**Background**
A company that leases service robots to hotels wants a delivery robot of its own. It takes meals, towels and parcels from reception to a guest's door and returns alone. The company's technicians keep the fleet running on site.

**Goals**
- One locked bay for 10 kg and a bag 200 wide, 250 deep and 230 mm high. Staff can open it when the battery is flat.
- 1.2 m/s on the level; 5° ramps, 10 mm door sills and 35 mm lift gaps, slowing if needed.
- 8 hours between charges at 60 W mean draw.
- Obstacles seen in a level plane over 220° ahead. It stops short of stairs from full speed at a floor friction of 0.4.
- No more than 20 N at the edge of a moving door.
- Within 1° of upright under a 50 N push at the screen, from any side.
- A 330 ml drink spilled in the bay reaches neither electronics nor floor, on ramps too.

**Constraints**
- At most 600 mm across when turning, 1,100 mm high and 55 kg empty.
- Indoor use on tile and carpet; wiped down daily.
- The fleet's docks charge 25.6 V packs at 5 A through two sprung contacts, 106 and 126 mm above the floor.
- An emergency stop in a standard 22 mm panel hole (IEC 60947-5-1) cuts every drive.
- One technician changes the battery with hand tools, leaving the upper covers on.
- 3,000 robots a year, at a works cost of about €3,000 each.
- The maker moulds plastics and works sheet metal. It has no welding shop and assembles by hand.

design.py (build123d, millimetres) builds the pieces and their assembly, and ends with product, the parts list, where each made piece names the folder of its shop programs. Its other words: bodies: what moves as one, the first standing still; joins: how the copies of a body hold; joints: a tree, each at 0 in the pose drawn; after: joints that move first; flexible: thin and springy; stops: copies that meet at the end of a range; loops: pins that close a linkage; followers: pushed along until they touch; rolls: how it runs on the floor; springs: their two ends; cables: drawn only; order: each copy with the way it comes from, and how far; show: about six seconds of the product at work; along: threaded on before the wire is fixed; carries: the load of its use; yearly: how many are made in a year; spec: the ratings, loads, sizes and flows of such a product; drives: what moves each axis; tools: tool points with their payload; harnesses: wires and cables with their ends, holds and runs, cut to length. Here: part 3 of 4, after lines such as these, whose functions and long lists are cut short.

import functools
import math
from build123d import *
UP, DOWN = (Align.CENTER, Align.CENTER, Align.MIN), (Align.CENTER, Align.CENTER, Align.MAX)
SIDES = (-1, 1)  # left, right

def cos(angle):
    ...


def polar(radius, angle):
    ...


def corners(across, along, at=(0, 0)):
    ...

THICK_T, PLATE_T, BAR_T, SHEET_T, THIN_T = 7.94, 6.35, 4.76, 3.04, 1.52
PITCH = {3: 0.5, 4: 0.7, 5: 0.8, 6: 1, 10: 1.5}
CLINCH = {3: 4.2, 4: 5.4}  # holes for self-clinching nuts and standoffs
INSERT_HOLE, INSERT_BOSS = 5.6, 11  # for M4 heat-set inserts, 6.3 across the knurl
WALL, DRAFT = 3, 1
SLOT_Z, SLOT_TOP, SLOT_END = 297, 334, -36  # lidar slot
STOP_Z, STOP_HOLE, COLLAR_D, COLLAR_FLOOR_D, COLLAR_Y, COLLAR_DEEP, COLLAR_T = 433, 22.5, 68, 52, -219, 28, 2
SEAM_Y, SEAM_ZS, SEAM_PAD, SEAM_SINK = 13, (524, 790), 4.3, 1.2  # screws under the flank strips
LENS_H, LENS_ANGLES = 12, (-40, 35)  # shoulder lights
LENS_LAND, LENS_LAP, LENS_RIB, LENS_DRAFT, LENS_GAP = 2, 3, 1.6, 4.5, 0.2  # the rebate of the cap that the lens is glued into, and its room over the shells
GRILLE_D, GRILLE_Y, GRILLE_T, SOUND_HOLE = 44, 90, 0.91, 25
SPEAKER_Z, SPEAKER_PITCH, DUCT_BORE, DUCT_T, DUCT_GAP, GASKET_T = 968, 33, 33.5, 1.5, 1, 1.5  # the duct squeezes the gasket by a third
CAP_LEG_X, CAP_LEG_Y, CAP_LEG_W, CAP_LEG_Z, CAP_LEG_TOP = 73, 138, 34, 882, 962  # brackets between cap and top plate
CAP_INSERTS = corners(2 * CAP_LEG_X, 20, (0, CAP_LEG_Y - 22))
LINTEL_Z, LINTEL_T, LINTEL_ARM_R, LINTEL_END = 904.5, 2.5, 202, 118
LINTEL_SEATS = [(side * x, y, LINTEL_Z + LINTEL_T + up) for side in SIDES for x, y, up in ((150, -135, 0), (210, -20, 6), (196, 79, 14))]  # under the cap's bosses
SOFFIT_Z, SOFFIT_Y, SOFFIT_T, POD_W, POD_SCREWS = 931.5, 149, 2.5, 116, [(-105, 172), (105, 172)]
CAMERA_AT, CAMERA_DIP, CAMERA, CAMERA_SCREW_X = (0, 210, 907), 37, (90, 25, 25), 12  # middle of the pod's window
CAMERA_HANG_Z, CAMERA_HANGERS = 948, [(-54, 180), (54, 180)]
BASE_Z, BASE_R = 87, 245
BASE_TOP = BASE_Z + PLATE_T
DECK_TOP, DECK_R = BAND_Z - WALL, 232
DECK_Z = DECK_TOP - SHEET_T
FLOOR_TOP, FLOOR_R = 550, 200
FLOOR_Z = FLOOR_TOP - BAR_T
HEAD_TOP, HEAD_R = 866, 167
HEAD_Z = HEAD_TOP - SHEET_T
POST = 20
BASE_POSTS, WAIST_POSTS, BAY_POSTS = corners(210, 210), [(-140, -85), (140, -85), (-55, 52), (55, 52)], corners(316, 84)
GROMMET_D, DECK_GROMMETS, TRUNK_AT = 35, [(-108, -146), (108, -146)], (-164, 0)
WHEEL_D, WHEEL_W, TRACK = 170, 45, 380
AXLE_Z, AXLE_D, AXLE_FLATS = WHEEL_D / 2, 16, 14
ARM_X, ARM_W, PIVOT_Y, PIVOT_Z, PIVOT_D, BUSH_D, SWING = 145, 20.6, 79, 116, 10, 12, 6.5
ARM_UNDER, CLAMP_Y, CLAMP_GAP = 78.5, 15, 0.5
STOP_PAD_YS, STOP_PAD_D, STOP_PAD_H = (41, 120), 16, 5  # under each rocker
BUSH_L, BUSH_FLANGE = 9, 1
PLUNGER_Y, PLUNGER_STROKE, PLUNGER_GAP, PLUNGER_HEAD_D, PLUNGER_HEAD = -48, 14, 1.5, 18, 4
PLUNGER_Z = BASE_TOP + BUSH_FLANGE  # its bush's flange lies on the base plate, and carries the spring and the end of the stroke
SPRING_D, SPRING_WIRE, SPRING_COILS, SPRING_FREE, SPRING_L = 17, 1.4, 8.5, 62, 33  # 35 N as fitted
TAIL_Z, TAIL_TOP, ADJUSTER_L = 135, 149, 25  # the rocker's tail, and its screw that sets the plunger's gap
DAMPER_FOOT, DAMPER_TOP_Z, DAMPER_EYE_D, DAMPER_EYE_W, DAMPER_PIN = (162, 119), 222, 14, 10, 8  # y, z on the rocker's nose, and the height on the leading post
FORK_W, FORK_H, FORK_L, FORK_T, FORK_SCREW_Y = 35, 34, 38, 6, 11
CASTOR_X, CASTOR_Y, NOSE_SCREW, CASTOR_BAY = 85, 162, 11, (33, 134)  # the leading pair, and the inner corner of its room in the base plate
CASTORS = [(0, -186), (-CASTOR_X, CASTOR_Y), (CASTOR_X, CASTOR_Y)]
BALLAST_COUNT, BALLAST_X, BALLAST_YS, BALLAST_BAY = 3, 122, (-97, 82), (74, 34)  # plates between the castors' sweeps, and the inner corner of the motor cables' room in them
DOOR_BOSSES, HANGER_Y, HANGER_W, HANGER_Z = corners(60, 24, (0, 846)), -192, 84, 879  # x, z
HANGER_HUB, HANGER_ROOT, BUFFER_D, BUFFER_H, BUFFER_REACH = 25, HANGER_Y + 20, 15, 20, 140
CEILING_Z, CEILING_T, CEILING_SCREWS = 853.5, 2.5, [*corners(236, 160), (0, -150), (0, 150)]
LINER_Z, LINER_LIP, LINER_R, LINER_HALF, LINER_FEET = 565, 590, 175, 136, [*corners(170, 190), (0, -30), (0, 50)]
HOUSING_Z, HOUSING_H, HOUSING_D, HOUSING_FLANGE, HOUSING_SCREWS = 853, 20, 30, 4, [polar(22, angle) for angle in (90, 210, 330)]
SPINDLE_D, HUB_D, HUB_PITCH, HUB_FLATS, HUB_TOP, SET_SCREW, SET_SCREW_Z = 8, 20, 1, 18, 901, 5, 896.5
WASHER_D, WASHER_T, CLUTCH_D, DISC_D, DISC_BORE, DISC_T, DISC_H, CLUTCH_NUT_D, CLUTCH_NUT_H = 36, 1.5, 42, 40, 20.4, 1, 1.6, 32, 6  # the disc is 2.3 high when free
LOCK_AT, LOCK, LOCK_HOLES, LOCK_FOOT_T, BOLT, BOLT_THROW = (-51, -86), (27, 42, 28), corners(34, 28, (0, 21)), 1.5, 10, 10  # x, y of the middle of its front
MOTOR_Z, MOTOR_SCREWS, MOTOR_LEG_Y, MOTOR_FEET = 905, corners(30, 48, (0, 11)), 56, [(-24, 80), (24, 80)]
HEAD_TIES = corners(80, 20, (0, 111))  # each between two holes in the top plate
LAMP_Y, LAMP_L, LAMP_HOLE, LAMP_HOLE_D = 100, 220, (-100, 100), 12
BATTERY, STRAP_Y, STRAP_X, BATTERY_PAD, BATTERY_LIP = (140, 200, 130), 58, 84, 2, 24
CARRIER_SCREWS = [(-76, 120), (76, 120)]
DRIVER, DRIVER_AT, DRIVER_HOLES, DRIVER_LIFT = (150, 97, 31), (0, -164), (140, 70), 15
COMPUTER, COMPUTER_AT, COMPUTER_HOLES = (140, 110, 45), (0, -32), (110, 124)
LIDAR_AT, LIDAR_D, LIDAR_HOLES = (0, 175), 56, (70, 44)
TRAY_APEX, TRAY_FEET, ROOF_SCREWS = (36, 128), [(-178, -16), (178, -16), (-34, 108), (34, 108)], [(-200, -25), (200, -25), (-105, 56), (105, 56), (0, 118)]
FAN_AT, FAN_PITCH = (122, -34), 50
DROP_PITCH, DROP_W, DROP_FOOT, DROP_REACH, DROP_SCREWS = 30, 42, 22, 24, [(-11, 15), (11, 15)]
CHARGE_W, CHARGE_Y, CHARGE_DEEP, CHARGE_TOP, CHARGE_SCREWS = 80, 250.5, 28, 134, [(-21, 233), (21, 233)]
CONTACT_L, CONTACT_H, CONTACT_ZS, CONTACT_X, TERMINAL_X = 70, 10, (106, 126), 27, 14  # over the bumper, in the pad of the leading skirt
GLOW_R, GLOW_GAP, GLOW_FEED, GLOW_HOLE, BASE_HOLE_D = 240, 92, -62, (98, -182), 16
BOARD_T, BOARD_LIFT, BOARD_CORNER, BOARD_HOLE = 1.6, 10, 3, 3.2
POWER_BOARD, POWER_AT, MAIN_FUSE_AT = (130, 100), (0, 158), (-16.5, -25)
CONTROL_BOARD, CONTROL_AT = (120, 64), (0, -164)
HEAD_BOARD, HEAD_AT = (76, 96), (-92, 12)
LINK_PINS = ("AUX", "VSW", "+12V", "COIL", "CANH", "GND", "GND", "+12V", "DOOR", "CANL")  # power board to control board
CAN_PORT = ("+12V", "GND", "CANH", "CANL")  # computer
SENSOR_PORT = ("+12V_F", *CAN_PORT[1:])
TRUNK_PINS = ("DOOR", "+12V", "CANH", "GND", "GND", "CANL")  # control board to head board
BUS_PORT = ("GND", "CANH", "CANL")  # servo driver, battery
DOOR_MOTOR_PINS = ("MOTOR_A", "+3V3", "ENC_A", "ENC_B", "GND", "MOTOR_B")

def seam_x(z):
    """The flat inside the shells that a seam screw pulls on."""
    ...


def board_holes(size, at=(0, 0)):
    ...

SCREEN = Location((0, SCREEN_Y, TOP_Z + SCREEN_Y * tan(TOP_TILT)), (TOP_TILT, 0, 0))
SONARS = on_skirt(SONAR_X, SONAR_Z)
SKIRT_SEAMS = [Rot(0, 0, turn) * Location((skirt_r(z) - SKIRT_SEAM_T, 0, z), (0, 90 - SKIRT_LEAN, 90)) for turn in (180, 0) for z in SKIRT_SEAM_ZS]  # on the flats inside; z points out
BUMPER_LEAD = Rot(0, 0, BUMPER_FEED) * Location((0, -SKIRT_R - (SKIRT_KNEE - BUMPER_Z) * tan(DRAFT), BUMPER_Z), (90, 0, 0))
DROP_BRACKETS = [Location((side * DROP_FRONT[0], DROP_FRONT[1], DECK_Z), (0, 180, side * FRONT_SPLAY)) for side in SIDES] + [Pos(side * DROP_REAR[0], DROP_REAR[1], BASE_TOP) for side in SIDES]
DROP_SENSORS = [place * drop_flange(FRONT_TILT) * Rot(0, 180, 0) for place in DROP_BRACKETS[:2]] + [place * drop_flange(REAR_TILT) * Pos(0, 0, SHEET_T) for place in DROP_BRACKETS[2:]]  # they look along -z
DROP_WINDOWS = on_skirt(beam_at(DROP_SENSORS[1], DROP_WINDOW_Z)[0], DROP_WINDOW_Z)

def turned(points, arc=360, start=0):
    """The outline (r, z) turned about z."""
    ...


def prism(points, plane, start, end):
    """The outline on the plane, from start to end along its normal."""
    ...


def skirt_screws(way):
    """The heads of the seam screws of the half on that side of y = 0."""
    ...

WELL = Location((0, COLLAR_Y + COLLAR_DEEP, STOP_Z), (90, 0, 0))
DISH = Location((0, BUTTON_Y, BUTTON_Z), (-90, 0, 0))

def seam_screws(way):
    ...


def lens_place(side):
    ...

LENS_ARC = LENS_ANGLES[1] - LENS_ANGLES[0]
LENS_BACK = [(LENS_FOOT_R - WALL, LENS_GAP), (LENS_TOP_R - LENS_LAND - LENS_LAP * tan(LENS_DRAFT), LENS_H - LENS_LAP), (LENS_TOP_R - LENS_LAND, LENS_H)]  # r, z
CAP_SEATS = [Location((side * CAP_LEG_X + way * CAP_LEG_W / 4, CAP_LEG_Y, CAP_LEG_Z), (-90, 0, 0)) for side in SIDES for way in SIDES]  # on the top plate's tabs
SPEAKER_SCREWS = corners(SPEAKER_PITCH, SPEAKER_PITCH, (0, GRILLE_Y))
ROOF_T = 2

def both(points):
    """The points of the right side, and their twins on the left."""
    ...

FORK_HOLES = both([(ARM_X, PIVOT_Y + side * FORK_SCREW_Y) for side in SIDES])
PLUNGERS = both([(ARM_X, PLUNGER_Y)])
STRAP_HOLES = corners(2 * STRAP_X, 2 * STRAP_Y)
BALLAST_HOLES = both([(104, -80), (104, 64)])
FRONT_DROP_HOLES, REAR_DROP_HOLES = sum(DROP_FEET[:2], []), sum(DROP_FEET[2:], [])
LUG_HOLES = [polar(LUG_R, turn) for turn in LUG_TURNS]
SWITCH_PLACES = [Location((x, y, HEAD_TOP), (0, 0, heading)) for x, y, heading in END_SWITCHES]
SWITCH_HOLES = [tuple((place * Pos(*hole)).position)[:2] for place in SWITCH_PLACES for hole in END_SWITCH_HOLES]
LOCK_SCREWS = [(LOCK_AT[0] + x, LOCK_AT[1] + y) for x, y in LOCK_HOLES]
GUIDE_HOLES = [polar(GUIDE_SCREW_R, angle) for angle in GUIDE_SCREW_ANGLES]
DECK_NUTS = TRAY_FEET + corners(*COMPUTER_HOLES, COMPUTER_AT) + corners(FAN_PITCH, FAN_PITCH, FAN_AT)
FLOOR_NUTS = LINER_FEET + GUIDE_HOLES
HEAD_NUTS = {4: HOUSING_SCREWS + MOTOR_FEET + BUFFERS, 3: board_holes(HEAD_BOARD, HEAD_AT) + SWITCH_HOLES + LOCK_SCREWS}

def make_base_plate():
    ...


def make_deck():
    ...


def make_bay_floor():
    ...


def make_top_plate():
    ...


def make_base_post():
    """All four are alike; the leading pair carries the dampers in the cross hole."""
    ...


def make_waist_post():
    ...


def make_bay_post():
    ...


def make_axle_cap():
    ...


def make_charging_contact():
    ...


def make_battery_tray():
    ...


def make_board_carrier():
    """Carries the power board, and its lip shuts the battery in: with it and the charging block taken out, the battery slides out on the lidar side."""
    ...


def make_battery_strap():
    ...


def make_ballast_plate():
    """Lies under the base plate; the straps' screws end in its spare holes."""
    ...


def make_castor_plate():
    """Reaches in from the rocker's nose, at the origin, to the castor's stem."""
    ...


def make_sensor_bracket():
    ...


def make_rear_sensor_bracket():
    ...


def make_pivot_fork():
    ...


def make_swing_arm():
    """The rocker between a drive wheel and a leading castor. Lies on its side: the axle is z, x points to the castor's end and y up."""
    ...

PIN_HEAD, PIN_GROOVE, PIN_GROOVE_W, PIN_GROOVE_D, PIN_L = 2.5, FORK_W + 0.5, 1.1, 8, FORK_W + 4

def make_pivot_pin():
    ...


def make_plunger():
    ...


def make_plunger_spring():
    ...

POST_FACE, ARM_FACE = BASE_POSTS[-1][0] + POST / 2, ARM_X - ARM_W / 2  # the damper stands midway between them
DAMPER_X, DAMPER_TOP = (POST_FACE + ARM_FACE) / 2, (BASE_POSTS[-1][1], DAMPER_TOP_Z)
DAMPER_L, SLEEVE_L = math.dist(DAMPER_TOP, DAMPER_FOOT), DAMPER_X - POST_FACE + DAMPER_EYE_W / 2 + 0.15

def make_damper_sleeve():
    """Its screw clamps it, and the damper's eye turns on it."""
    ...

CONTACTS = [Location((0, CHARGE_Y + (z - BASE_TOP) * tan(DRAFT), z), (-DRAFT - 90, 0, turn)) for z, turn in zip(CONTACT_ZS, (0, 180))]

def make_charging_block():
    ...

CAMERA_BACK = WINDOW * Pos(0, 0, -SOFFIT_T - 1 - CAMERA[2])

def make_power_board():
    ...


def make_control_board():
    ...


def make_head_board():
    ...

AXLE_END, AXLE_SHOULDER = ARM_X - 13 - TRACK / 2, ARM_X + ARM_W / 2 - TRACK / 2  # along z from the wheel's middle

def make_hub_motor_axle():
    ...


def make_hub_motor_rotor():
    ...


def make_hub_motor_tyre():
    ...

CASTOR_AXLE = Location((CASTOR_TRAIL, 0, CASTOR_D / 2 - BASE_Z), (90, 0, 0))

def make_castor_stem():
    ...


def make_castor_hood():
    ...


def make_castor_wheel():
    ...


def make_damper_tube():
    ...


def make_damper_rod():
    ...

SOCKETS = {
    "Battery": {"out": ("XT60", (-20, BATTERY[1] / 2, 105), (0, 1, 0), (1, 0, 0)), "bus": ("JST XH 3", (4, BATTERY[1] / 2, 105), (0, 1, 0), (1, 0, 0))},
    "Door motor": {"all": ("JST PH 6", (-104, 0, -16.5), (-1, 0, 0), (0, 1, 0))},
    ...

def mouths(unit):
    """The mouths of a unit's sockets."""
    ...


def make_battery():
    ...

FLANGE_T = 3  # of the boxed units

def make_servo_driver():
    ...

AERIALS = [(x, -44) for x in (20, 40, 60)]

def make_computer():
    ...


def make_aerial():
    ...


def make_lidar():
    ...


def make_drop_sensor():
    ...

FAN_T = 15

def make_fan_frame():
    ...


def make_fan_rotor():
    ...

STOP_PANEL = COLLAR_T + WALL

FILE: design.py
def make_stop_head():
    with BuildPart() as head:
        with Locations((0, 0, 39)):
            Cylinder(20, 19, align=DOWN)
        fillet(head.edges().group_by(Axis.Z)[-1], 9.5)
        fillet(head.edges().group_by(Axis.Z)[0], 1.5)
        with Locations((0, 0, 10)):
            Cylinder(9, 26, align=UP)
    return head.part


def make_stop_nut():
    with BuildPart() as nut:
        with BuildSketch(Plane.XY.offset(-STOP_PANEL)):
            Circle(14.5)
            with PolarLocations(14.5, 12):
                Circle(1.4, mode=Mode.SUBTRACT)
            Circle(11, mode=Mode.SUBTRACT)
        extrude(amount=-6)
    return nut.part


def make_stop_contacts():
    with BuildPart() as contacts:
        with Locations((0, 0, -13)):
            Box(29.5, 29.5, 6, align=DOWN)
        fillet(contacts.edges().filter_by(Axis.Z), 2)
        with Locations(*[(side * 5, 0, -19) for side in SIDES]):
            Box(9.7, 38, 28, align=DOWN)
        with Locations(*[(x, y, -39) for x, y in corners(10, 38)]):
            Box(4.5, 12, 4.5, mode=Mode.SUBTRACT)  # wire entries
        with Locations(*[(x, y, -47) for x, y in corners(10, 28)]):
            Cylinder(3.2, 2, mode=Mode.SUBTRACT)  # terminal screws
    return contacts.part


def make_power_button_body():
    with BuildPart() as body:
        add(turned([(0, -34), (8.5, -34), (8.5, -16), (9.5, -16), (9.5, 0), (11, 0), (11, 1.2), (10.2, 2), (7.35, 2), (7.35, -3), (0, -3)]))
        add(mouths("Power button body"), mode=Mode.SUBTRACT)
    return body.part


def make_power_button():
    with BuildPart() as button:
        with Locations((0, 0, -0.5)):
            Cylinder(7.25, 2.8, align=UP)
        fillet(button.edges().sort_by(Axis.Z)[-1], 0.25)
    return button.part


def make_floor_light():
    with BuildPart() as strip:
        add(turned([(GLOW_R - 4, 0), (GLOW_R - 4, -4), (GLOW_R - 2, -6), (GLOW_R + 2, -6), (GLOW_R + 4, -4), (GLOW_R + 4, 0)], 360 - GLOW_GAP, 90 + GLOW_GAP / 2))
    return strip.part


SHOULDER_LIGHT_Z = (LENS_H - LENS_LAP) / 2


def lens_back_r(z):
    (r0, z0), (r1, z1) = LENS_BACK[:2]
    return r0 + (r1 - r0) * (z - z0) / (z1 - z0)


def make_shoulder_light():
    low, high = ((lens_back_r(z), z) for z in (SHOULDER_LIGHT_Z - 4, SHOULDER_LIGHT_Z + 4))
    with BuildPart() as strip:
        add(turned([low, high, (high[0] - 2, high[1]), (low[0] - 2, low[1])], LENS_ARC - 4, 2))
    return strip.part


def make_bay_lamp():
    with BuildPart() as lamp:
        Box(LAMP_L, 14, 7, align=DOWN)
        fillet(lamp.edges().group_by(Axis.Z)[0].filter_by(Axis.X), 3)
    return lamp.part


# ---------------------------------------------------------------- Standard parts


def make_bush():
    with BuildPart() as bush:
        add(turned([(PIVOT_D / 2, -BUSH_L), (BUSH_D / 2 - 0.5, -BUSH_L), (BUSH_D / 2, 0.8 - BUSH_L), (BUSH_D / 2, 0), (9, 0), (9, BUSH_FLANGE), (PIVOT_D / 2, BUSH_FLANGE)]))
    return bush.part


def make_buffer_stud():
    with BuildPart() as stud:
        add(turned([(0, -1.5), (BUFFER_D / 2 - 1, -1.5), (BUFFER_D / 2 - 1, 0), (2, 0), (2, 5.6), (1.6, 6), (0, 6)]))
    return stud.part


def make_buffer():
    r = BUFFER_D / 2
    with BuildPart() as rubber:
        add(turned([(0, -BUFFER_H), (r - 1, -BUFFER_H), (r, 1 - BUFFER_H), (r, 0), (r - 1, 0), (r - 1, -1.5), (0, -1.5)]))
    return rubber.part


def make_rebound_pad():
    with BuildPart() as pad:
        Cylinder(STOP_PAD_D / 2, STOP_PAD_H, align=UP)
        fillet(pad.edges().sort_by(Axis.Z)[-1], 1.5)
    return pad.part


TIE_MOUNT_H = 4.6


def make_tie_mount():
    """The cable runs along x."""
    with BuildPart() as mount:
        with BuildSketch():
            RectangleRounded(19, 19, 2)
        extrude(amount=1.8)
        Box(9, 5, TIE_MOUNT_H, align=UP)
        with Locations((0, 0, 1.8)):
            Box(4.4, 5, 1.6, align=UP, mode=Mode.SUBTRACT)
    return mount.part


def grommet(hole, bore, panel):
    r, inner = hole / 2, bore / 2
    with BuildPart() as part:
        add(turned([(inner, -2), (inner + 0.5, -3), (r - 1, -3), (r + 0.8, -0.6), (r + 0.8, 0), (r, 0), (r, panel), (r + 3, panel), (r + 3, panel + 2), (inner + 1, panel + 2), (inner, panel + 1)]))
    return part.part


def make_battery_pad():
    with BuildPart() as pad:
        Box(120, 20, BATTERY_PAD, align=UP)  # 3 thick, squeezed by a third
    return pad.part


def ring(bore, outside, width):
    with BuildPart() as part:
        Cylinder(outside / 2, width, align=UP)
        Cylinder(bore / 2, width, align=UP, mode=Mode.SUBTRACT)
    return part.part


def e_clip(groove, outside, thickness):
    with BuildPart() as clip:
        add(ring(groove, outside, thickness))
        add(prism([(0, -0.4 * groove), (outside, -0.6 * groove), (outside, 0.6 * groove), (0, 0.4 * groove)], Plane.XY, -1, 2), mode=Mode.SUBTRACT)
    return clip.part


def hexagon(flats, z0, z1):
    return prism([polar(flats / 2 / cos(30), 60 * k) for k in range(6)], Plane.XY, z0, z1)


def nut(d, flats, high):
    with BuildPart() as part:
        add(hexagon(flats, 0, high))
        Cylinder(d / 2, 4 * high, mode=Mode.SUBTRACT)
    return part.part


def make_castor_nut():
    with BuildPart() as part:
        add(nut(10, 15, 10))
        add(turned([(5, 0), (10.9, 0), (10.9, 1.5), (7.5, 3), (5, 3)]))
    return part.part


def make_damper_nut():
    with BuildPart() as part:
        add(nut(5, 8, 5))
        add(turned([(2.5, 0), (5.9, 0), (5.9, 1), (3.9, 1.8), (2.5, 1.8)]))
    return part.part


def make_disc_spring():
    with BuildPart() as disc:
        add(turned([(DISC_D / 2, 0), (DISC_D / 2, DISC_T), (DISC_BORE / 2, DISC_H), (DISC_BORE / 2, DISC_H - DISC_T)]))
    return disc.part


def make_clutch_nut():
    with BuildPart() as part:
        add(turned([(HUB_D / 2, 0), (13, 0), (CLUTCH_NUT_D / 2, 1.7), (CLUTCH_NUT_D / 2, CLUTCH_NUT_H), (HUB_D / 2, CLUTCH_NUT_H)]))
        with PolarLocations(CLUTCH_NUT_D / 2, 4, 45):
            Box(4, 4, CLUTCH_NUT_H, align=UP, mode=Mode.SUBTRACT)
    return part.part


def clinch_nut(d, outside, high):
    with BuildPart() as part:
        add(turned([(d / 2, -0.9), (CLINCH[d] / 2, -0.9), (CLINCH[d] / 2, 0), (outside / 2, 0), (outside / 2, high), (d / 2, high)]))
    return part.part


def standoff(d, flats, length):
    with BuildPart() as part:
        add(hexagon(flats, 0, length))
        Cylinder(d / 2, 2 * d, align=DOWN)
        with Locations((0, 0, length)):
            Cylinder(d / 2, 2 * d, align=DOWN, mode=Mode.SUBTRACT)
    return part.part


def screw(standard):
    """A screw by its name, such as ISO7380 M4x8."""
    kind, size = standard.split()
    d, length = map(float, size.lstrip("M").split("x"))
    r, key = d / 2, {3: 2, 4: 2.5, 5: 3, 6: 5}.get(d)
    head = {
        "ISO7380": [(r, 0), (0.95 * d, 0), (0.95 * d, 0.08 * d), (0.86 * d, 0.22 * d), (0.65 * d, 0.42 * d), (0.39 * d, 0.55 * d)],
        "ISO4762": [(r, 0), (0.83 * d, 0), (0.83 * d, 0.9 * d), (0.75 * d, d)],
        "ISO10642": [(r, -0.62 * d), (1.12 * d, 0)],
        "ISO4026": [(r, 0)],
        "TAPPING": [(r, 0), (0.94 * d, 0), (0.94 * d, 0.48 * d), (0.63 * d, 0.83 * d)],
    }[kind]
    tip = [(0.1 * d, -length), (r, 0.8 * d - length)] if kind == "TAPPING" else [(0.38 * d, -length), (r, 0.12 * d - length)]
    top = head[-1][1]
    with BuildPart() as part:
        add(turned([(0, -length), *tip, *head, (0, top)]))
        if kind == "TAPPING":
            with Locations(*[Location((0, 0, top), (0, 0, turn)) for turn in (0, 90)]):
                Box(d, 0.22 * d, d, mode=Mode.SUBTRACT)
        else:
            add(hexagon(r if kind == "ISO4026" else key, top - 0.4 * d, top + 1), mode=Mode.SUBTRACT)
    return part.part


def make_insert():
    with BuildPart() as insert:
        Cylinder(INSERT_HOLE / 2, 8, align=DOWN)
        Cylinder(2, 8, align=DOWN, mode=Mode.SUBTRACT)
    return insert.part


# ---------------------------------------------------------------- Where the copies stand


def on(points, z):
    """Upright on that level: screws go in from above."""
    return [Pos(x, y, z) for x, y in points]


def under(points, z):
    """Upside down under that level: screws go in from below."""
    return [Location((x, y, z), (180, 0, 0)) for x, y in points]


def facing(origin, x_dir, z_dir):
    return Location(Plane(origin, x_dir, z_dir))


FLIP = Rot(180, 0, 0)
ARM_LINES = both([(ARM_X, 0)])
ARMS = [facing((side * ARM_X, 0, AXLE_Z), (0, 1, 0), (1, 0, 0)) for side in SIDES]
WHEELS = [facing((side * TRACK / 2, 0, AXLE_Z), (0, side, 0), (side, 0, 0)) for side in SIDES]
BUSHES = [facing((side * ARM_X + way * ARM_W / 2, PIVOT_Y, PIVOT_Z), (0, 1, 0), (way, 0, 0)) for side in SIDES for way in SIDES]
PINS = [facing((side * (ARM_X - FORK_W / 2), PIVOT_Y, PIVOT_Z), (0, 0, -1), (side, 0, 0)) for side in SIDES]
DAMPERS = [facing((side * DAMPER_X, *DAMPER_TOP), Vector(0, *DAMPER_FOOT) - Vector(0, *DAMPER_TOP), (1, 0, 0)) for side in SIDES]
DAMPER_SEATS = [  # where the sleeves stand, each with the thickness behind it
    (facing((side * x, *at), (0, 1, 0), (side * way, 0, 0)), through) for side in SIDES for x, at, way, through in ((POST_FACE, DAMPER_TOP, 1, POST), (ARM_FACE, DAMPER_FOOT, -1, ARM_W))
]
DOOR_LOCK = Pos(*LOCK_AT, HEAD_TOP)
SEAM_PLATES = [facing((seam_x(SEAM_ZS[1]), 0, SEAM_ZS[1]), (0, 1, 0), (-1, 0, 0))] + [seam * FLIP for seam in SKIRT_SEAMS]
SWIVELS = [Location((x, y, BASE_Z), (0, 0, -90)) for x, y in CASTORS]
CAP_Z = ARM_UNDER - CLAMP_GAP - THICK_T
DOOR_MOTOR = facing((0, 0, MOTOR_Z), (0, -1, 0), (0, 0, -1))
STOP = WELL * Pos(0, 0, COLLAR_T)
ALL_SONARS = SONARS + [Rot(0, 0, 180) * place for place in SONARS]
SENSOR_WINDOWS = [Rot(0, 0, 180) * place for place in DROP_WINDOWS]
GROMMETS = on(DECK_GROMMETS, DECK_Z) + on([TRUNK_AT], HEAD_Z)
BOARDS = {"power board": (POWER_BOARD, POWER_AT, BASE_TOP), "control board": (CONTROL_BOARD, CONTROL_AT, DECK_TOP), "head board": (HEAD_BOARD, HEAD_AT, HEAD_TOP)}
UNITS = {
    "Battery": Pos(0, 0, BASE_TOP + THIN_T),
    "Servo driver": Pos(*DRIVER_AT, BASE_TOP + DRIVER_LIFT),
    "Computer": Pos(*COMPUTER_AT, DECK_TOP),
    "Lidar": Pos(*LIDAR_AT, DECK_TOP),
    "Screen": SCREEN,
    "Depth camera": CAMERA_BACK,
    "Door motor": DOOR_MOTOR,
    "Power button body": DISH,
}
STRAP_TOP, STRAP_SIDE = BASE_TOP + 2 * THIN_T + BATTERY[2] + BATTERY_PAD, BATTERY[0] / 2 + 0.5 + THIN_T

TIE_MOUNTS = {  # name: the copy that it sticks on, and its place
    **{f"{name} motor": ("Battery strap-1", facing((side * STRAP_SIDE, -STRAP_Y, 180), (0, -0.8, 0.6), (side, 0, 0))) for name, side in zip(("left", "right"), SIDES)},
    **{f"{name} {n}": (f"Battery strap-{n}", Location((x, way * STRAP_Y, STRAP_TOP), (0, 0, -90))) for name, x in (("link", -52), ("drive", 30)) for n, way in enumerate(SIDES, 1)},
    **{f"lidar {n}": ("Deck-1", Location((81, y, DECK_TOP), (0, 0, 90))) for n, y in ((1, -75), (2, 40))},
    **{f"on/off {n}": ("Bay floor-1", facing((x, y, FLOOR_Z), (-0.6, 0.8, 0), (0, 0, -1))) for n, x, y in ((1, 96, -38), (2, 22, 60))},
    "release cord": ("Top plate-1", Location((-38, 146, HEAD_TOP), (0, 0, 90))),
}

# piece: its places by the sheet that it is pressed into
CLINCHED = {
    "Clinch nut M4": {
        "Deck-1": under(DECK_NUTS, DECK_Z) + on(FRONT_DROP_HOLES, DECK_TOP),
        "Bay floor-1": under(FLOOR_NUTS, FLOOR_Z) + [place * Pos(0, 0, SEAM_SINK - SEAM_PAD - BAR_T) * FLIP for way in SIDES for place in seam_screws(way)[:2]],
        "Top plate-1": under(HEAD_NUTS[4], HEAD_Z) + [seat * Pos(0, 0, -SHEET_T) * FLIP for seat in CAP_SEATS] + [seam_screws(way)[2] * Pos(0, 0, SEAM_SINK - SEAM_PAD - SHEET_T) * FLIP for way in SIDES],
    },
    "Clinch nut M3": {"Top plate-1": under(HEAD_NUTS[3], HEAD_Z)},
    "Clinch standoff": {"Board carrier-1": on(board_holes(POWER_BOARD, POWER_AT), BASE_TOP)},
}

# piece: its standard, and its places by what they hold. Screws and pillars into metal have a locking patch; those of the axles take 4.5 N m
SCREWS = {
    "Screw M5x16": ("ISO7380 M5x16", {
        "base posts": under(BASE_POSTS, BASE_Z), "deck": on(BASE_POSTS, DECK_TOP), "waist posts": under(WAIST_POSTS, DECK_Z), "bay floor": on(WAIST_POSTS, FLOOR_TOP),
        "bay posts": under(BAY_POSTS, FLOOR_Z), "top plate": on(BAY_POSTS, HEAD_TOP), "forks": on(FORK_HOLES, BASE_TOP + FORK_T),
    }),
    "Screw M5x10": ("ISO7380 M5x10", {"straps": on(STRAP_HOLES, BASE_TOP + 2 * THIN_T)}),
    "Screw M5x30": ("ISO7380 M5x30", {"ballast": under(BALLAST_HOLES, BASE_Z - BALLAST_COUNT * THICK_T)}),
    "Screw M5x45": ("ISO7380 M5x45", {"dampers": [seat * Pos(0, 0, SLEEVE_L) for seat, _ in DAMPER_SEATS]}),
    "Set screw M6x25": (f"ISO4026 M6x{ADJUSTER_L}", {"adjusters": on(PLUNGERS, PLUNGER_Z + SPRING_L + PLUNGER_HEAD + PLUNGER_GAP + ADJUSTER_L)}),
    "Screw M6x20": ("ISO4762 M6x20", {
        f"{name} rocker": under([(side * ARM_X, way * CLAMP_Y) for way in SIDES], CAP_Z) + under([(side * ARM_X, CASTOR_Y + way * NOSE_SCREW) for way in SIDES], BASE_Z) for name, side in zip(("left", "right"), SIDES)
    }),
    "Screw M4x8": ("ISO7380 M4x8", {
        "driver": on(corners(*DRIVER_HOLES, DRIVER_AT), BASE_TOP + DRIVER_LIFT + FLANGE_T), "charging block": on(CHARGE_SCREWS, BASE_TOP + WALL), "carrier": on(CARRIER_SCREWS, BASE_TOP + THIN_T),
        "contacts": [place * Pos(side * CONTACT_X, 0, -WALL) * FLIP for place in CONTACTS for side in SIDES],
        "door motor": under(MOTOR_SCREWS, MOTOR_Z - SHEET_T), "rear sensor brackets": on(REAR_DROP_HOLES, BASE_TOP + SHEET_T),
    }),
    "Screw M4x10": ("ISO7380 M4x10", {
        "tray": on(TRAY_FEET, DECK_TOP + WALL), "computer": on(corners(*COMPUTER_HOLES, COMPUTER_AT), DECK_TOP + FLANGE_T), "front sensor brackets": under(FRONT_DROP_HOLES, DECK_Z - SHEET_T),
        "guide": on(GUIDE_HOLES, FLOOR_TOP + WALL), "cap brackets": under(CAP_INSERTS, CAP_LEG_TOP - SHEET_T), "cap": [seat * Pos(0, 0, SHEET_T) for seat in CAP_SEATS],
        "housing": on(HOUSING_SCREWS, HEAD_TOP + HOUSING_FLANGE), "motor bracket": on(MOTOR_FEET, HEAD_TOP + SHEET_T),
    }),
    "Screw M4x12": ("ISO7380 M4x12", {"door skirt": under(LUG_HOLES[:2], BASE_Z), "lidar skirt": under(LUG_HOLES[2:], BASE_Z)}),
    "Screw M4x6": ("ISO7380 M4x6", {"terminals": [place * Pos(TERMINAL_X) * FLIP for place in CONTACTS]}),
    "Screw M4x22": ("ISO7380 M4x22", {"fan": on(corners(FAN_PITCH, FAN_PITCH, FAN_AT), DECK_TOP + FAN_T)}),
    "Sealing screw M4x10": ("ISO7380 M4x10", {"liner": on(LINER_FEET, FLOOR_TOP + WALL)}),
    "Countersunk screw M4x6": ("ISO10642 M4x6", {"seam plate": seam_screws(-1)[3:], "lidar shell": seam_screws(1)[3:]}),  # short, for the door passes behind them
    "Countersunk screw M4x8": ("ISO10642 M4x8", {"door skirt seams": skirt_screws(-1), "lidar skirt": skirt_screws(1)}),
    "Countersunk screw M4x10": ("ISO10642 M4x10", {"door shell": seam_screws(-1)[:3], "lidar shell": seam_screws(1)[:3]}),
    "Screw M3x6": ("ISO7380 M3x6", {
        **{name: on(board_holes(size, at), z + BOARD_LIFT + BOARD_T) for name, (size, at, z) in BOARDS.items()},
        "camera": [CAMERA_BACK * Pos(side * CAMERA_SCREW_X, 0, -THIN_T) * FLIP for side in SIDES],
    }),
    "Screw M3x8": ("ISO7380 M3x8", {
        **{f"drop sensor {n}": [place * Pos(side * DROP_PITCH / 2, 0, FLANGE_T) for side in SIDES] for n, place in enumerate(DROP_SENSORS, 1)},
        "lidar": on(corners(*LIDAR_HOLES, LIDAR_AT), DECK_TOP + FLANGE_T), "end switches": on(SWITCH_HOLES, HEAD_TOP + FLANGE_T), "lock": on(LOCK_SCREWS, HEAD_TOP + LOCK_FOOT_T),
    }),
    "Set screw M5x6": ("ISO4026 M5x6", {"spindle": [Location((0, -HUB_FLATS / 2, SET_SCREW_Z), (90, 0, 0))]}),
    "Tapping screw 3.5x13": ("TAPPING 3.5x13", {
        "roof": on(ROOF_SCREWS, SLOT_TOP + ROOF_T), "door": [Location((x, HANGER_Y + SHEET_T, z), (-90, 0, 0)) for x, z in DOOR_BOSSES],
        "camera bracket": under(CAMERA_HANGERS, CAMERA_HANG_Z - THIN_T), "pod": under(POD_SCREWS, SOFFIT_Z), "lintel": [under([(x, y)], z - LINTEL_T)[0] for x, y, z in LINTEL_SEATS],
    }),
    "Tapping screw 2.9x9.5": ("TAPPING 2.9x9.5", {"loudspeaker": under(SPEAKER_SCREWS, SPEAKER_Z - 1), "ceiling": on(CEILING_SCREWS, HEAD_TOP)}),
}


def copies(places, piece):
    return [place * piece for place in places]


def screws(name):
    standard, groups = SCREWS[name]
    return copies([place for places in groups.values() for place in places], screw(standard))


def clinched(name, piece):
    return copies([place for places in CLINCHED[name].values() for place in places], piece)


# ---------------------------------------------------------------- Words for the product


def made(name, material, finish, **more):
    return {name: {"folder": name.lower().replace(" ", "_"), "material": material, "finish": finish, **more}}


def unit(what, material, finish, grams, *threads):
    return {"bought": what, "material": material, "finish": finish, "grams": grams, **({"threads": list(threads)} if threads else {})}


def thread(male, d, z0, z1, at=(0, 0), pitch=None):
    return {"male": male, "d": d, "pitch": pitch or PITCH[d], "from": [*at, z0], "to": [*at, z1]}


def spacer(d, flats, length, grams):
    return unit(f"brass hexagon pillar M{d} x {length} with stud {2 * d}, {flats} across flats", "brass", "brass", grams, thread(True, d, 0, -2 * d), thread(False, d, length, length - 2 * d))


def named(piece, *numbers):
    return [f"{piece}-{n}" for n in numbers]


def spot(place, *point):
    """A point of a placed piece, in the product's frame."""
    return [round(v, 2) for v in (place * Pos(*point)).position]


def heading(place, *way):
    return [round(v, 4) for v in (place * Pos(*way)).position - place.position]


ABOVE, BELOW, DOOR_SIDE, LIDAR_SIDE = (0, 0, 1), (0, 0, -1), (0, -1, 0), (0, 1, 0)


def put(what, way=ABOVE, travel=60):
    return {"put": [what] if isinstance(what, str) else what, "from": list(way), "travel": travel}


def aside(name, *steps):
    return {"group": name, "steps": list(steps)}


def numbered(name, groups):
    """Each copy of a piece, with its group and its place."""
    places = [(key, place) for key, places in groups.items() for place in places]
    return [(f"{name}-{n}", key, place) for n, (key, place) in enumerate(places, 1)]


SCREW_COPIES = [copy for name, (_, groups) in SCREWS.items() for copy in numbered(name, groups)]
CLINCH_COPIES = [copy for name, groups in CLINCHED.items() for copy in numbered(name, groups)]


def fasten(group, travel=25):
    """The steps that drive a group of screws, or press the nuts into a sheet, one for each direction."""
    steps = {}
    for copy, key, place in SCREW_COPIES + CLINCH_COPIES:
        if key == group:
            steps.setdefault(tuple(heading(place, 0, 0, 1)), []).append(copy)
    return [put(names, way, travel) for way, names in steps.items()]


def stick_mounts(*pieces):
    return [put(f"Tie mount-{n}", heading(place, 0, 0, 1), 30) for n, (copy, place) in enumerate(TIE_MOUNTS.values(), 1) if copy in pieces]


def fit_castor(n):
    return [put([f"Castor stem-{n}", f"Castor hood-{n}", *named("Castor wheel", 2 * n - 1, 2 * n)], BELOW, 110), put(f"Castor nut-{n}")]


def drive_module(n, name, side):
    """Rocker and motor of one side."""
    return [
        aside(f"{name} arm", put(f"Swing arm-{n}"), put(f"Bush-{2 * n - 1}", (-1, 0, 0)), put(f"Bush-{2 * n}", (1, 0, 0)),
              put([f"Hub motor stator-{n}", f"Hub motor rotor-{n}", f"Tyre-{n}"], (side, 0, 0)), put([f"Axle cap-{n}", f"Castor plate-{n}"], BELOW), *fasten(f"{name} rocker")),
        put(f"@{name} arm", ABOVE, 200), put(f"Pivot pin-{n}", (-side, 0, 0), 45), put(f"Pivot clip-{n}"),
    ]


def fit_plunger(n):
    return [put(f"Bush-{4 + n}"), put(f"Plunger spring-{n}"), put(f"Plunger-{n}"), put(f"Pivot clip-{2 + n}", DOOR_SIDE, 20)]


def hang_damper(n, name, side):
    sleeves = [put(f"Damper sleeve-{2 * n - 1}", (-side, 0, 0)), put(f"Damper sleeve-{2 * n}", (side, 0, 0))]
    return [aside(f"{name} damper", put([f"Damper tube-{n}", f"Damper rod-{n}"]), *sleeves), put(f"@{name} damper", ABOVE, 160)]


def fit_drop_sensors(end, bracket, numbers, way):
    groups = [aside(f"drop sensor {n}", put(f"{bracket}-{k}"), put(f"Drop sensor-{n}", heading(DROP_SENSORS[n - 1], 0, 0, 1), 30), *fasten(f"drop sensor {n}")) for k, n in enumerate(numbers, 1)]
    return [*groups, *[put(f"@drop sensor {n}", way) for n in numbers], *fasten(f"{end} sensor brackets")]


def mount_board(n, name):
    return [put(named("Board standoff", *range(4 * n - 3, 4 * n + 1))), put(f"{name.capitalize()}-1"), *fasten(name)]


def fit_skirt(name, first, way, *fittings):
    pair = (first, first + 1)
    lugs = [aside(f"lug {n}", put(f"Skirt lug-{n}"), put(f"Lug insert-{n}", BELOW)) for n in pair]
    sensors = [put(f"Ultrasonic sensor-{n}", heading(ALL_SONARS[n - 1], 0, 0, 1)) for n in pair]
    return [*lugs, aside(name, put(f"{name.capitalize()}-1"), *[put(f"@lug {n}", BELOW, 80) for n in pair], *sensors, *fittings), put(f"@{name}", way, 300), *fasten(name)]


DRIVE_SIDES = [(1, "left", -1), (2, "right", 1)]
WHITE = "#f2f1ee plastic"
HUB_MOTOR = "servo hub motor 6.5 inch, 24 V 200 W, 6 N m, 200 rpm, 1024-line encoder, axle 16 with flats"
CASTOR = "hooded twin-wheel swivel castor, 75 mm wheels with soft polyurethane treads, stem M10 x 15, 75 kg"
DAMPER = "hydraulic damper 6/15 with eyes 8, stroke 25, length 130, 20 N s/mm out and 1 N s/mm in, 800 N"
SOLENOID_LOCK = "solenoid cabinet lock 12 V 4 W, sprung bolt 10 x 10 with throw 10 and release eye, holds 500 N, with leads"
WORM_MOTOR = "self-locking worm gear motor type 5840, 24 V, 10 rpm, 3.5 N m, D shaft 8 mm, Hall encoder"
STOP_BUTTON = "mushroom emergency stop switch for a 22 mm hole, head 40, twist release, 2 NC"
POWER_BUTTON = "stainless on/off push switch for a 19 mm hole, latching, 36 V 5 A, JST VH socket"
BUFFER = "rubber buffer with stud 15 x 20, M4 x 6"
FAN = "axial fan 60 x 60 x 15, 12 V, 28 m3/h"


# ---------------------------------------------------------------- Wiring
# Rails
#   BAT     25.6 V, battery -> power board, 25 A fuse; charged from the contacts with 5 A, through a 7.5 A fuse, relay K3 and an ideal diode
#   DRIVE   25.6 V, 9 A at rated torque and 22 A at peak: 30 A relays K1 and K2 in series -> servo driver.
#           The stop button carries both coils and the precharge (COIL); the power board closes the relays again only after a reset, and looks for a welded contact first
#   DOOR    25.6 V, 0.44 A: DRIVE through a resettable fuse -> Link -> Trunk -> door bridge, so the stop button cuts all three drives
#   VSW     25.6 V, 2.2 A: 5 A fuse (AUX) -> on/off button -> 12 V converter, relay coils
#   +12V    12 V, 3.8 A: converter on the power board -> computer and boards; each board makes its own 3.3 V
#   +12V_F  12 V behind a 1.5 A resettable fuse on each board, which guards the thin leads -> screen, lidar, sensors, fan, lights, door lock
#   CAN     250 kbit/s on twisted pairs throughout, ended by 120 ohms on the power board and the head board
# Loads, their driver or input, and their harness
#   hub motors and encoders: servo driver, Left and Right motor; the driver's commands: control board, Driver bus
#   door motor and its encoder: DRV8870 and shunt on the head board, Door motor; end switches: head board, Shut switch and Open switch; door lock: MOSFET on the head board, Door lock
#   lidar: computer, Lidar data and Lidar supply; depth camera and screen: computer, Trunk and Screen supply; loudspeaker: screen, Sound
#   sonars and drop sensors: CAN ports of the power and control boards, a lead each; bumper: power board, Bumper
#   state of charge, charging current and cell temperature: the battery's own gauge, Battery bus; dock contact: divider on the power board, Charging
#   stop button: control board, Stop; fan: MOSFET on the control board, Fan; lights: MOSFETs on the control and head boards, a lead each


def socket(piece, name, **more):
    plug, at, out, row = SOCKETS[piece][name]
    return {"on": f"{piece}-1", "by": plug, "at": spot(UNITS[piece], *at), "out": heading(UNITS[piece], *out), "row": heading(UNITS[piece], *row), **more}


def header(name, ref, **more):
    return {"board": f"{name} board-1", "ref": ref, **more}


def lead(copy, place, at, out, by="lead", row=None, **more):
    """Where wires leave a piece, in its own coordinates."""
    return {"on": copy, "by": by, "at": spot(place, *at), "out": heading(place, *out), **({"row": heading(place, *row)} if row else {}), **more}


def post_tie(level, n, dx, dy, z):
    x, y = {"Base": BASE_POSTS, "Waist": WAIST_POSTS, "Bay": BAY_POSTS}[level][n - 1]
    return {"tie": f"{level} post-{n}", "at": [x + dx, y + dy, z], "along": [0, 0, 1]}


def mount_tie(name, across):
    place = TIE_MOUNTS[name][1]
    return {"tie": f"Tie mount-{list(TIE_MOUNTS).index(name) + 1}", "at": spot(place, 0, 0, TIE_MOUNT_H + across / 2), "along": heading(place, 1, 0, 0)}


def plate_tie(n):
    return {"tie": "Top plate-1", "at": [*HEAD_TIES[n], HEAD_TOP + 2.2], "along": [1, 0, 0]}


def harness(name, after, ends, runs, wires=(), cables=(), cover=None):
    """In the runs, holds stand as they are; here they get their names."""
    holds = []
    for stop in (stop for run in runs for stop in run if isinstance(stop, dict) and stop not in holds):
        holds.append(stop)
    vias = [[f"h{holds.index(stop) + 1}" if isinstance(stop, dict) else stop for stop in run] for run in runs]
    runs = [{"via": via, "cover": cover} if cover else via for via in vias]
    return {"name": name, "after": after, "ends": ends, "holds": {f"h{n}": hold for n, hold in enumerate(holds, 1)}, "runs": runs, "wires": list(wires), "cables": list(cables)}


COLOURS = {"GND": "black", "CANH": "yellow", "CANL": "green", "+12V": "orange", "+12V_F": "orange", "COIL": "violet", "VSW": "brown", **dict.fromkeys(("BAT", "DRIVE", "DOOR", "AUX", "CHARGE"), "red")}


def pin_to_pin(nets, size, amps):
    return [[net, f"a.{n}", f"b.{n}", f"{size} {COLOURS.get(net, 'white' if n % 2 else 'blue')}", 0.05 if "CAN" in net else amps] for n, net in enumerate(nets, 1)]


def cable(kind, d, nets, amps, end="b", skip=0):
    colours = ("brown", "blue", "black", "white", "grey", "pink", "green", "yellow")
    return {"kind": kind, "d": d, "from": "a", "to": end, "cores": [[net, str(n + skip), str(n), colour, amps] for n, (net, colour) in enumerate(zip(nets, colours), 1)]}


def jumper(name, after, a, way, b, nets, size, amps, cover="twisted"):
    return harness(name, after, {"a": a, "b": b}, [["a", *way, "b"]], pin_to_pin(nets, size, amps), cover=cover)


def with_can_pair(nets, size, amps):
    """Wires and cables between two like plugs: the bus is a twisted pair of its own, and the rest are single wires."""
    cores = [[net, str(n), str(n), COLOURS[net], 0.05] for n, net in enumerate(nets, 1) if "CAN" in net]
    return [wire for wire in pin_to_pin(nets, size, amps) if "CAN" not in wire[0]], [{"kind": "1x2x0.22 twisted pair CAN cable, 120 ohm", "d": 3.2, "from": "a", "to": "b", "cores": cores}]


def backbone(name, a, way, b, nets, amps, cover=None):
    return harness(name, DECK, {"a": a, "b": b}, [["a", *way, "b"]], *with_can_pair(nets, "AWG20", amps), cover)


def sensor_lead(name, after, a, way, b, nets=SENSOR_PORT):
    kind = "2x2x0.14 twisted pair cable" if "CANH" in nets else f"{len(nets)}x0.14 cable"
    return harness(name, after, {"a": a, "b": b}, [["a", *way, "b"]], cables=[cable(kind, 3.5 if "CANH" in nets else 3.2, nets, 0.05)])


def sonar_lead(n, way, b):
    """Plugged at the sensor too, so that the skirt comes off."""
    plug, at, out, row = SOCKETS["Ultrasonic sensor"]["bus"]
    return sensor_lead(f"Sonar {n}", DECK, lead(f"Ultrasonic sensor-{n}", ALL_SONARS[n - 1], at, out, plug, row, keyed="red housing" if n % 2 else "white housing"), way, b)


def drop_lead(n, way, b):
    return sensor_lead(f"Drop sensor {n}", DECK, lead(f"Drop sensor-{n}", DROP_SENSORS[n - 1], (0, 0, 14), ABOVE), way, b)


def motor_leads(n, name, side):
    """Out of the axle, up through the base plate in a loop that takes the wheel's travel, and down to the driver."""
    ends = {"a": lead(f"Hub motor stator-{n}", WHEELS[n - 1], (0, 0, AXLE_END), BELOW), **{plug: socket("Servo driver", f"{name} {plug}", after=CHASSIS) for plug in ("phases", "encoder")}}
    tie = {**mount_tie(f"{name} motor", 9.4), "after": CHASSIS}
    runs = [["a", 165, [side * 98, 0, 103], [side * 84, -18, 145], tie], [tie, 140, [side * 78, -108, 200], "phases"], [tie, 185, [side * 80, -108, 206], [side * 56, -160, 195], "encoder"]]
    cables = [cable("3x1.0 flexible cable", 5, "UVW", 6, end="phases"), cable("8x0.14 screened cable", 4.2, ("+5V", "GND", "A", "B", "HU", "HV", "HW", "NTC"), 0.05, end="encoder", skip=3)]
    return harness(f"{name.capitalize()} motor", f"Hub motor stator-{n}", ends, runs, cables=cables)


def trunk():
    """Power, bus, the screen's network and the camera's USB, from the deck up beside the bay."""
    ends = {"a": header("Control", "J2"), "b": header("Head", "J1"), "lan": socket("Computer", "screen"), "screen": socket("Screen", "data"), "usb": socket("Computer", "camera"), "camera": socket("Depth camera", "data")}
    foot, top = post_tie("Waist", 1, 0, 15, 360), post_tie("Bay", 1, 0, 15, 805)
    runs = [
        ["a", 160, foot], ["lan", 110, foot], ["usb", 100, foot],
        [foot, 91, post_tie("Waist", 1, 0, 15, 450), 210, [*TRUNK_AT, FLOOR_TOP], post_tie("Bay", 1, 0, 15, 615), 96, post_tie("Bay", 1, 0, 15, 710), 96, top],
        [top, 170, [TRUNK_AT[0] + 5, -5, HEAD_TOP], [-140, -3, 918], "b"],
        [top, 200, [TRUNK_AT[0] - 4, -3, HEAD_TOP], [-165, 5, 925], "screen"],
        [top, 360, [TRUNK_AT[0] - 3, 5, HEAD_TOP], [-160, 55, 912], [-110, 100, 930], [-45, 122, 945], "camera"],
    ]
    cables = [{"kind": "slim Cat6 patch cable", "d": 3.8, "from": "lan", "to": "screen"}, {"kind": "USB cable", "d": 4, "from": "usb", "to": "camera", "amps": 0.7}]
    wires, pair = with_can_pair(TRUNK_PINS, "AWG20", 1.2)
    return harness("Trunk", HEAD, ends, runs, wires, pair + cables, "braid")


def charging_leads():
    plus, minus = (lead(f"Screw M4x6-{n}", CONTACTS[n - 1], (TERMINAL_X, 0, 0), (-1, 0, 0), "ring M4", BELOW) for n in (2, 1))
    fork = {"at": [0, CHARGE_Y - 24, 136], "along": [0, -0.8, 0.6]}
    runs = [["plus", 32, fork], ["minus", 44, fork], [fork, 62, [-2, 208, 150], "b"]]
    wires = [["CHARGE", "plus.1", "b.1", "AWG18 red", 5], ["GND", "minus.1", "b.2", "AWG18 black", 5]]
    return harness("Charging", "@carrier", {"plus": plus, "minus": minus, "b": header("Power", "J3")}, runs, wires, cover="sleeve")


def shoulder_lead(n, angle):
    return lead(f"Shoulder light-{n}", lens_place(SIDES[n - 1]) * Rot(0, 0, angle), (lens_back_r(SHOULDER_LIGHT_Z) - 2, 0, SHOULDER_LIGHT_Z), (-1, 0, 0))


CHASSIS, DECK, HEAD = "Tie mount-6", "@deck", "@door motor"
STOP_FORK = {"at": [0, -134, 370], "along": [0, 0, 1]}
HARNESSES = [
    charging_leads(),
    *[motor_leads(*side) for side in DRIVE_SIDES],
    jumper("Battery", CHASSIS, socket("Battery", "out"), [125, [-20, 150, 180]], header("Power", "J1"), ("GND", "BAT"), "AWG12 silicone", 24, None),
    jumper("Battery bus", CHASSIS, socket("Battery", "bus"), [130], header("Power", "J5"), BUS_PORT, "AWG24", 0.05),
    jumper("Drive supply", CHASSIS, header("Power", "J2", keyed="pins, where the battery's plug has sockets"), [165, [42, 118, 220], mount_tie("drive 2", 9.2), 118, mount_tie("drive 1", 9.2), 150, [12, -120, 222]], socket("Servo driver", "supply"), ("GND", "DRIVE"), "AWG12 silicone", 22),
    jumper("Floor light", DECK, lead("Floor light-1", Location((0, 0, BASE_Z), (0, 0, GLOW_FEED)), (GLOW_R - 4, 0, -3), (-1, 0, 0)), [360, [*GLOW_HOLE, BASE_Z], [*GLOW_HOLE, BASE_TOP + 20], [104, -154, DECK_TOP], [76, -180, 312]], header("Control", "J13", keyed="blue housing"), ("+12V_F", "GLOW"), "AWG24", 0.6),
    drop_lead(1, [95, [-84, 100, 232], post_tie("Base", 3, 11.9, 0, 185), 150, [-60, 180, 150]], header("Power", "J6")),
    drop_lead(2, [95, [84, 100, 232], post_tie("Base", 4, -11.9, 0, 185), 150, [60, 180, 150]], header("Power", "J9")),
    drop_lead(3, [100, post_tie("Base", 1, -11.9, 0, 190), 240, [-115, -143, DECK_TOP], [-85, -170, 322]], header("Control", "J11")),
    drop_lead(4, [100, post_tie("Base", 2, 11.9, 0, 190), 235, [114, -141, DECK_TOP], [80, -160, 322]], header("Control", "J12")),
    jumper("Bumper", DECK, lead("Bumper-1", Rot(0, 0, 180) * BUMPER_LEAD, (0, 0, 0), BELOW), [170, [54, 232, 130]], header("Power", "J10"), ("BUMP", "GND"), "AWG26", 0.01),
    backbone("Link", header("Power", "J4"), [190, [-56, 130, 218], mount_tie("link 2", 8), 118, mount_tie("link 1", 8), 250, [-72, -122, 236], [-105, -142, DECK_TOP], [-80, -152, 322]], header("Control", "J1"), LINK_PINS, 3, "braid"),
    jumper("Driver bus", DECK, socket("Servo driver", "bus"), [275, [102, -144, DECK_TOP], [78, -150, 305]], header("Control", "J8"), BUS_PORT, "AWG24", 0.05),
    backbone("Computer", header("Control", "J3"), [74, [0, -128, 314]], socket("Computer", "supply"), CAN_PORT, 1.5),
    jumper("Lidar supply", DECK, header("Control", "J6"), [115, [55, -122, 300], mount_tie("lidar 1", 3), 118, mount_tie("lidar 2", 3), 145, [58, 78, 274], [16, 100, 279]], socket("Lidar", "supply"), ("+12V_F", "GND"), "AWG24", 0.3),
    harness("Lidar data", DECK, {"a": socket("Computer", "lidar"), "b": socket("Lidar", "data")}, [["a", 85, "b"]], cables=[{"kind": "slim Cat6 patch cable", "d": 3.8, "from": "a", "to": "b"}]),
    jumper("Fan", DECK, lead("Fan frame-1", Pos(*FAN_AT, DECK_TOP), (-12, -30, 4), DOOR_SIDE), [130, [65, -128, 300]], header("Control", "J7"), ("+12V_F", "FAN_K"), "AWG26", 0.15),
    sonar_lead(1, [285, [-110, -153, DECK_TOP], [-78, -178, 312]], header("Control", "J9")),
    sonar_lead(2, [285, [110, -152, DECK_TOP], [80, -168, 312]], header("Control", "J10")),
    sonar_lead(3, [160, [28, 170, 180]], header("Power", "J8")),
    sonar_lead(4, [160, [-34, 175, 180]], header("Power", "J7")),
    trunk(),
    jumper("Door motor", HEAD, socket("Door motor", "all"), [160, [-25, 125, 921], [-50, 80, 915]], header("Head", "J2"), DOOR_MOTOR_PINS, "AWG24", 0.44),
    sensor_lead("Shut switch", HEAD, lead("End switch-1", SWITCH_PLACES[0], (22, 0, 6), (1, 0, 0)), [115, [-112, -92, 878], [-108, -48, 905]], header("Head", "J4"), ("+12V_F", "GND", "SHUT")),
    sensor_lead("Open switch", HEAD, lead("End switch-2", SWITCH_PLACES[1], (22, 0, 6), (1, 0, 0)), [85, plate_tie(1), 82, plate_tie(0), 100, [-75, 75, 905]], header("Head", "J3"), ("+12V_F", "GND", "OPEN")),
    jumper("Door lock", HEAD, lead("Lock case-1", DOOR_LOCK, (-LOCK[0] / 2, LOCK[1] / 2, 20), (-1, 0, 0)), [70, [-86, -48, 905]], header("Head", "J9", keyed="black housing"), ("+12V_F", "LOCK_K"), "AWG24", 0.35),
    jumper("Bay lamp", HEAD, lead("Bay lamp-1", Pos(*LAMP_HOLE, CEILING_Z), (0, 0, 0), ABOVE), [90, [*LAMP_HOLE, HEAD_TOP], [-106, 72, 900]], header("Head", "J7", keyed="red housing"), ("+12V_F", "BAY_K"), "AWG24", 0.2),
    jumper("Left shoulder", HEAD, shoulder_lead(1, 4), [145, [-135, 85, 912]], header("Head", "J6"), ("+12V_F", "SHOULDER_K"), "AWG24", 0.1),
    jumper("Right shoulder", HEAD, shoulder_lead(2, LENS_ARC - 4), [200, plate_tie(3), 82, plate_tie(2), 115, [-90, 75, 900]], header("Head", "J5"), ("+12V_F", "SHOULDER_K"), "AWG24", 0.1),
    jumper("Screen supply", HEAD, header("Head", "J8"), [135, [-100, 70, 940]], socket("Screen", "supply"), ("+12V_F", "GND"), "AWG22", 0.7),
    jumper("Sound", "@loudspeaker", lead("Loudspeaker-1", Pos(0, GRILLE_Y, SPEAKER_Z), (-11, 0, -13), (-1, 0, 0)), [75], socket("Screen", "sound"), ("SPK+", "SPK-"), "AWG26", 0.6),
    harness("Stop", HEAD, {"a": header("Control", "J4"), **{name: lead("Stop button contacts-1", STOP, (0, way * 19, -39), (0, way, 0), "ferrule", (1, 0, 0), pitch=10) for name, way in (("top", 1), ("foot", -1))}},
            [["a", 115, STOP_FORK], [STOP_FORK, 47, "foot"], [STOP_FORK, 120, [0, -130, 455], "top"]],
            [["VSW", "a.1", "top.1", "AWG22 brown", 0.1], ["COIL", "a.2", "foot.1", "AWG22 violet", 0.1], ["STOP", "a.3", "top.2", "AWG22 white", 0.01], ["GND", "a.4", "foot.2", "AWG22 black", 0.01]]),
    jumper("On/off", HEAD, header("Control", "J5"), [225, [60, -150, 335], post_tie("Waist", 2, -12.2, 0, 370), 112, post_tie("Waist", 2, -12.2, 0, 480), 100, mount_tie("on/off 1", 3.7), 126, mount_tie("on/off 2", 3.7), 460, [-40, 110, 440], [0, 130, 360], [30, 130, 440]],
           socket("Power button body", "all"), ("AUX", "VSW"), "AWG20", 3),  # its loop lets the lidar shell stand 300 off, to be plugged
]


if __name__ == "__main__":
    assembly = Compound(children=[
        Pos(0, 0, BASE_Z) * make_base_plate(),  # Base plate-1
        Pos(0, 0, DECK_Z) * make_deck(),  # Deck-1
        Pos(0, 0, FLOOR_Z) * make_bay_floor(),  # Bay floor-1
        Pos(0, 0, HEAD_Z) * make_top_plate(),  # Top plate-1
        *copies(on(BASE_POSTS, BASE_TOP), make_base_post()),  # Base post
        *copies(on(WAIST_POSTS, DECK_TOP), make_waist_post()),  # Waist post
        *copies(on(BAY_POSTS, FLOOR_TOP), make_bay_post()),  # Bay post
        *clinched("Clinch nut M4", clinch_nut(4, 7.9, 2)),  # Clinch nut M4
        *clinched("Clinch nut M3", clinch_nut(3, 6.3, 1.5)),  # Clinch nut M3
        *clinched("Clinch standoff", ring(3, CLINCH[3], BOARD_LIFT)),  # Clinch standoff
        *copies(GROMMETS, grommet(GROMMET_D, 28, SHEET_T)),  # Grommet
        Pos(*TRUNK_AT, FLOOR_Z) * grommet(GROMMET_D, 28, BAR_T),  # Floor grommet-1
        Pos(*GLOW_HOLE, BASE_Z) * grommet(BASE_HOLE_D, 12, PLATE_T),  # Base grommet-1
        Pos(*LAMP_HOLE, HEAD_Z) * grommet(LAMP_HOLE_D, 8, SHEET_T),  # Lamp grommet-1
        *copies([place for _, place in TIE_MOUNTS.values()], make_tie_mount()),  # Tie mount
        *copies(on(both([(ARM_X, PIVOT_Y)]), BASE_TOP), make_pivot_fork()),  # Pivot fork
        *copies(PINS, make_pivot_pin()),  # Pivot pin
        *copies([place * Pos(0, 0, PIN_GROOVE) for place in PINS] + [place * Rot(0, 0, -90) for place in under(PLUNGERS, BASE_TOP - BUSH_L)], e_clip(PIN_GROOVE_D, 16, 1)),  # Pivot clip
        *copies(ARMS, make_swing_arm()),  # Swing arm
        *copies(BUSHES + on(PLUNGERS, BASE_TOP), make_bush()),  # Bush
        *copies(on(PLUNGERS, PLUNGER_Z), make_plunger()),  # Plunger
        *copies(on(PLUNGERS, PLUNGER_Z), make_plunger_spring()),  # Plunger spring
        *copies(on(PLUNGERS, TAIL_TOP), nut(6, 10, 5.2)),  # Adjuster nut
        *copies(DAMPERS, make_damper_tube()),  # Damper tube
        *copies(DAMPERS, make_damper_rod()),  # Damper rod
        *copies([seat for seat, _ in DAMPER_SEATS], make_damper_sleeve()),  # Damper sleeve
        *copies([seat * Pos(0, 0, -through) * FLIP for seat, through in DAMPER_SEATS], make_damper_nut()),  # Damper nut
        *copies([place * Rot(0, 0, 90) for place in on(ARM_LINES, CAP_Z)], make_axle_cap()),  # Axle cap
        *copies([Location((side * ARM_X, CASTOR_Y, BASE_Z), (0, 0, 90 + side * 90)) for side in SIDES], make_castor_plate()),  # Castor plate
        *copies([Pos(0, 0, BASE_Z - n * THICK_T) for n in range(1, BALLAST_COUNT + 1)], make_ballast_plate()),  # Ballast plate
        *copies(on(both([(ARM_X, y) for y in STOP_PAD_YS]), BASE_TOP), make_rebound_pad()),  # Rebound pad
        *copies(WHEELS, make_hub_motor_axle()),  # Hub motor stator
        *copies(WHEELS, make_hub_motor_rotor()),  # Hub motor rotor
        *copies(WHEELS, make_hub_motor_tyre()),  # Tyre
        *copies(SWIVELS, make_castor_stem()),  # Castor stem
        *copies(SWIVELS, make_castor_hood()),  # Castor hood
        *copies([place * CASTOR_AXLE * Rot(turn, 0, 0) for place in SWIVELS for turn in (0, 180)], make_castor_wheel()),  # Castor wheel

        *copies(on(CASTORS, BASE_TOP), make_castor_nut()),  # Castor nut
        Pos(0, 0, BASE_TOP) * make_battery_tray(),  # Battery tray-1
        UNITS["Battery"] * make_battery(),  # Battery-1
        *copies(on([(0, side * STRAP_Y) for side in SIDES], BASE_TOP + THIN_T), make_battery_strap()),  # Battery strap
        *copies(on([(0, side * STRAP_Y) for side in SIDES], BASE_TOP + THIN_T + BATTERY[2]), make_battery_pad()),  # Battery pad
        Pos(0, 0, BASE_TOP) * make_board_carrier(),  # Board carrier-1
        *copies(on(corners(*DRIVER_HOLES, DRIVER_AT), BASE_TOP), standoff(4, 7, DRIVER_LIFT)),  # Driver standoff
        UNITS["Servo driver"] * make_servo_driver(),  # Servo driver-1
        *copies([place for size, at, z in (BOARDS["control board"], BOARDS["head board"]) for place in on(board_holes(size, at), z)], standoff(3, 5.5, BOARD_LIFT)),  # Board standoff
        Pos(*POWER_AT, BASE_TOP + BOARD_LIFT) * make_power_board(),  # Power board-1
        Pos(*CONTROL_AT, DECK_TOP + BOARD_LIFT) * make_control_board(),  # Control board-1
        Pos(*HEAD_AT, HEAD_TOP + BOARD_LIFT) * make_head_board(),  # Head board-1
        Location() * make_charging_block(),  # Charging block-1
        *copies(CONTACTS, make_charging_contact()),  # Charging contact
        Pos(0, 0, BASE_Z) * make_floor_light(),  # Floor light-1
        *copies(DROP_BRACKETS[:2], make_sensor_bracket()),  # Sensor bracket
        *copies(DROP_BRACKETS[2:], make_rear_sensor_bracket()),  # Rear sensor bracket
        *copies(DROP_SENSORS, make_drop_sensor()),  # Drop sensor
        UNITS["Computer"] * make_computer(),  # Computer-1
        *copies([UNITS["Computer"] * place for place in on(AERIALS, COMPUTER[2])], make_aerial()),  # Aerial
        UNITS["Lidar"] * make_lidar(),  # Lidar-1
        Pos(*FAN_AT, DECK_TOP) * make_fan_frame(),  # Fan frame-1
        Pos(*FAN_AT, DECK_TOP) * make_fan_rotor(),  # Fan rotor-1
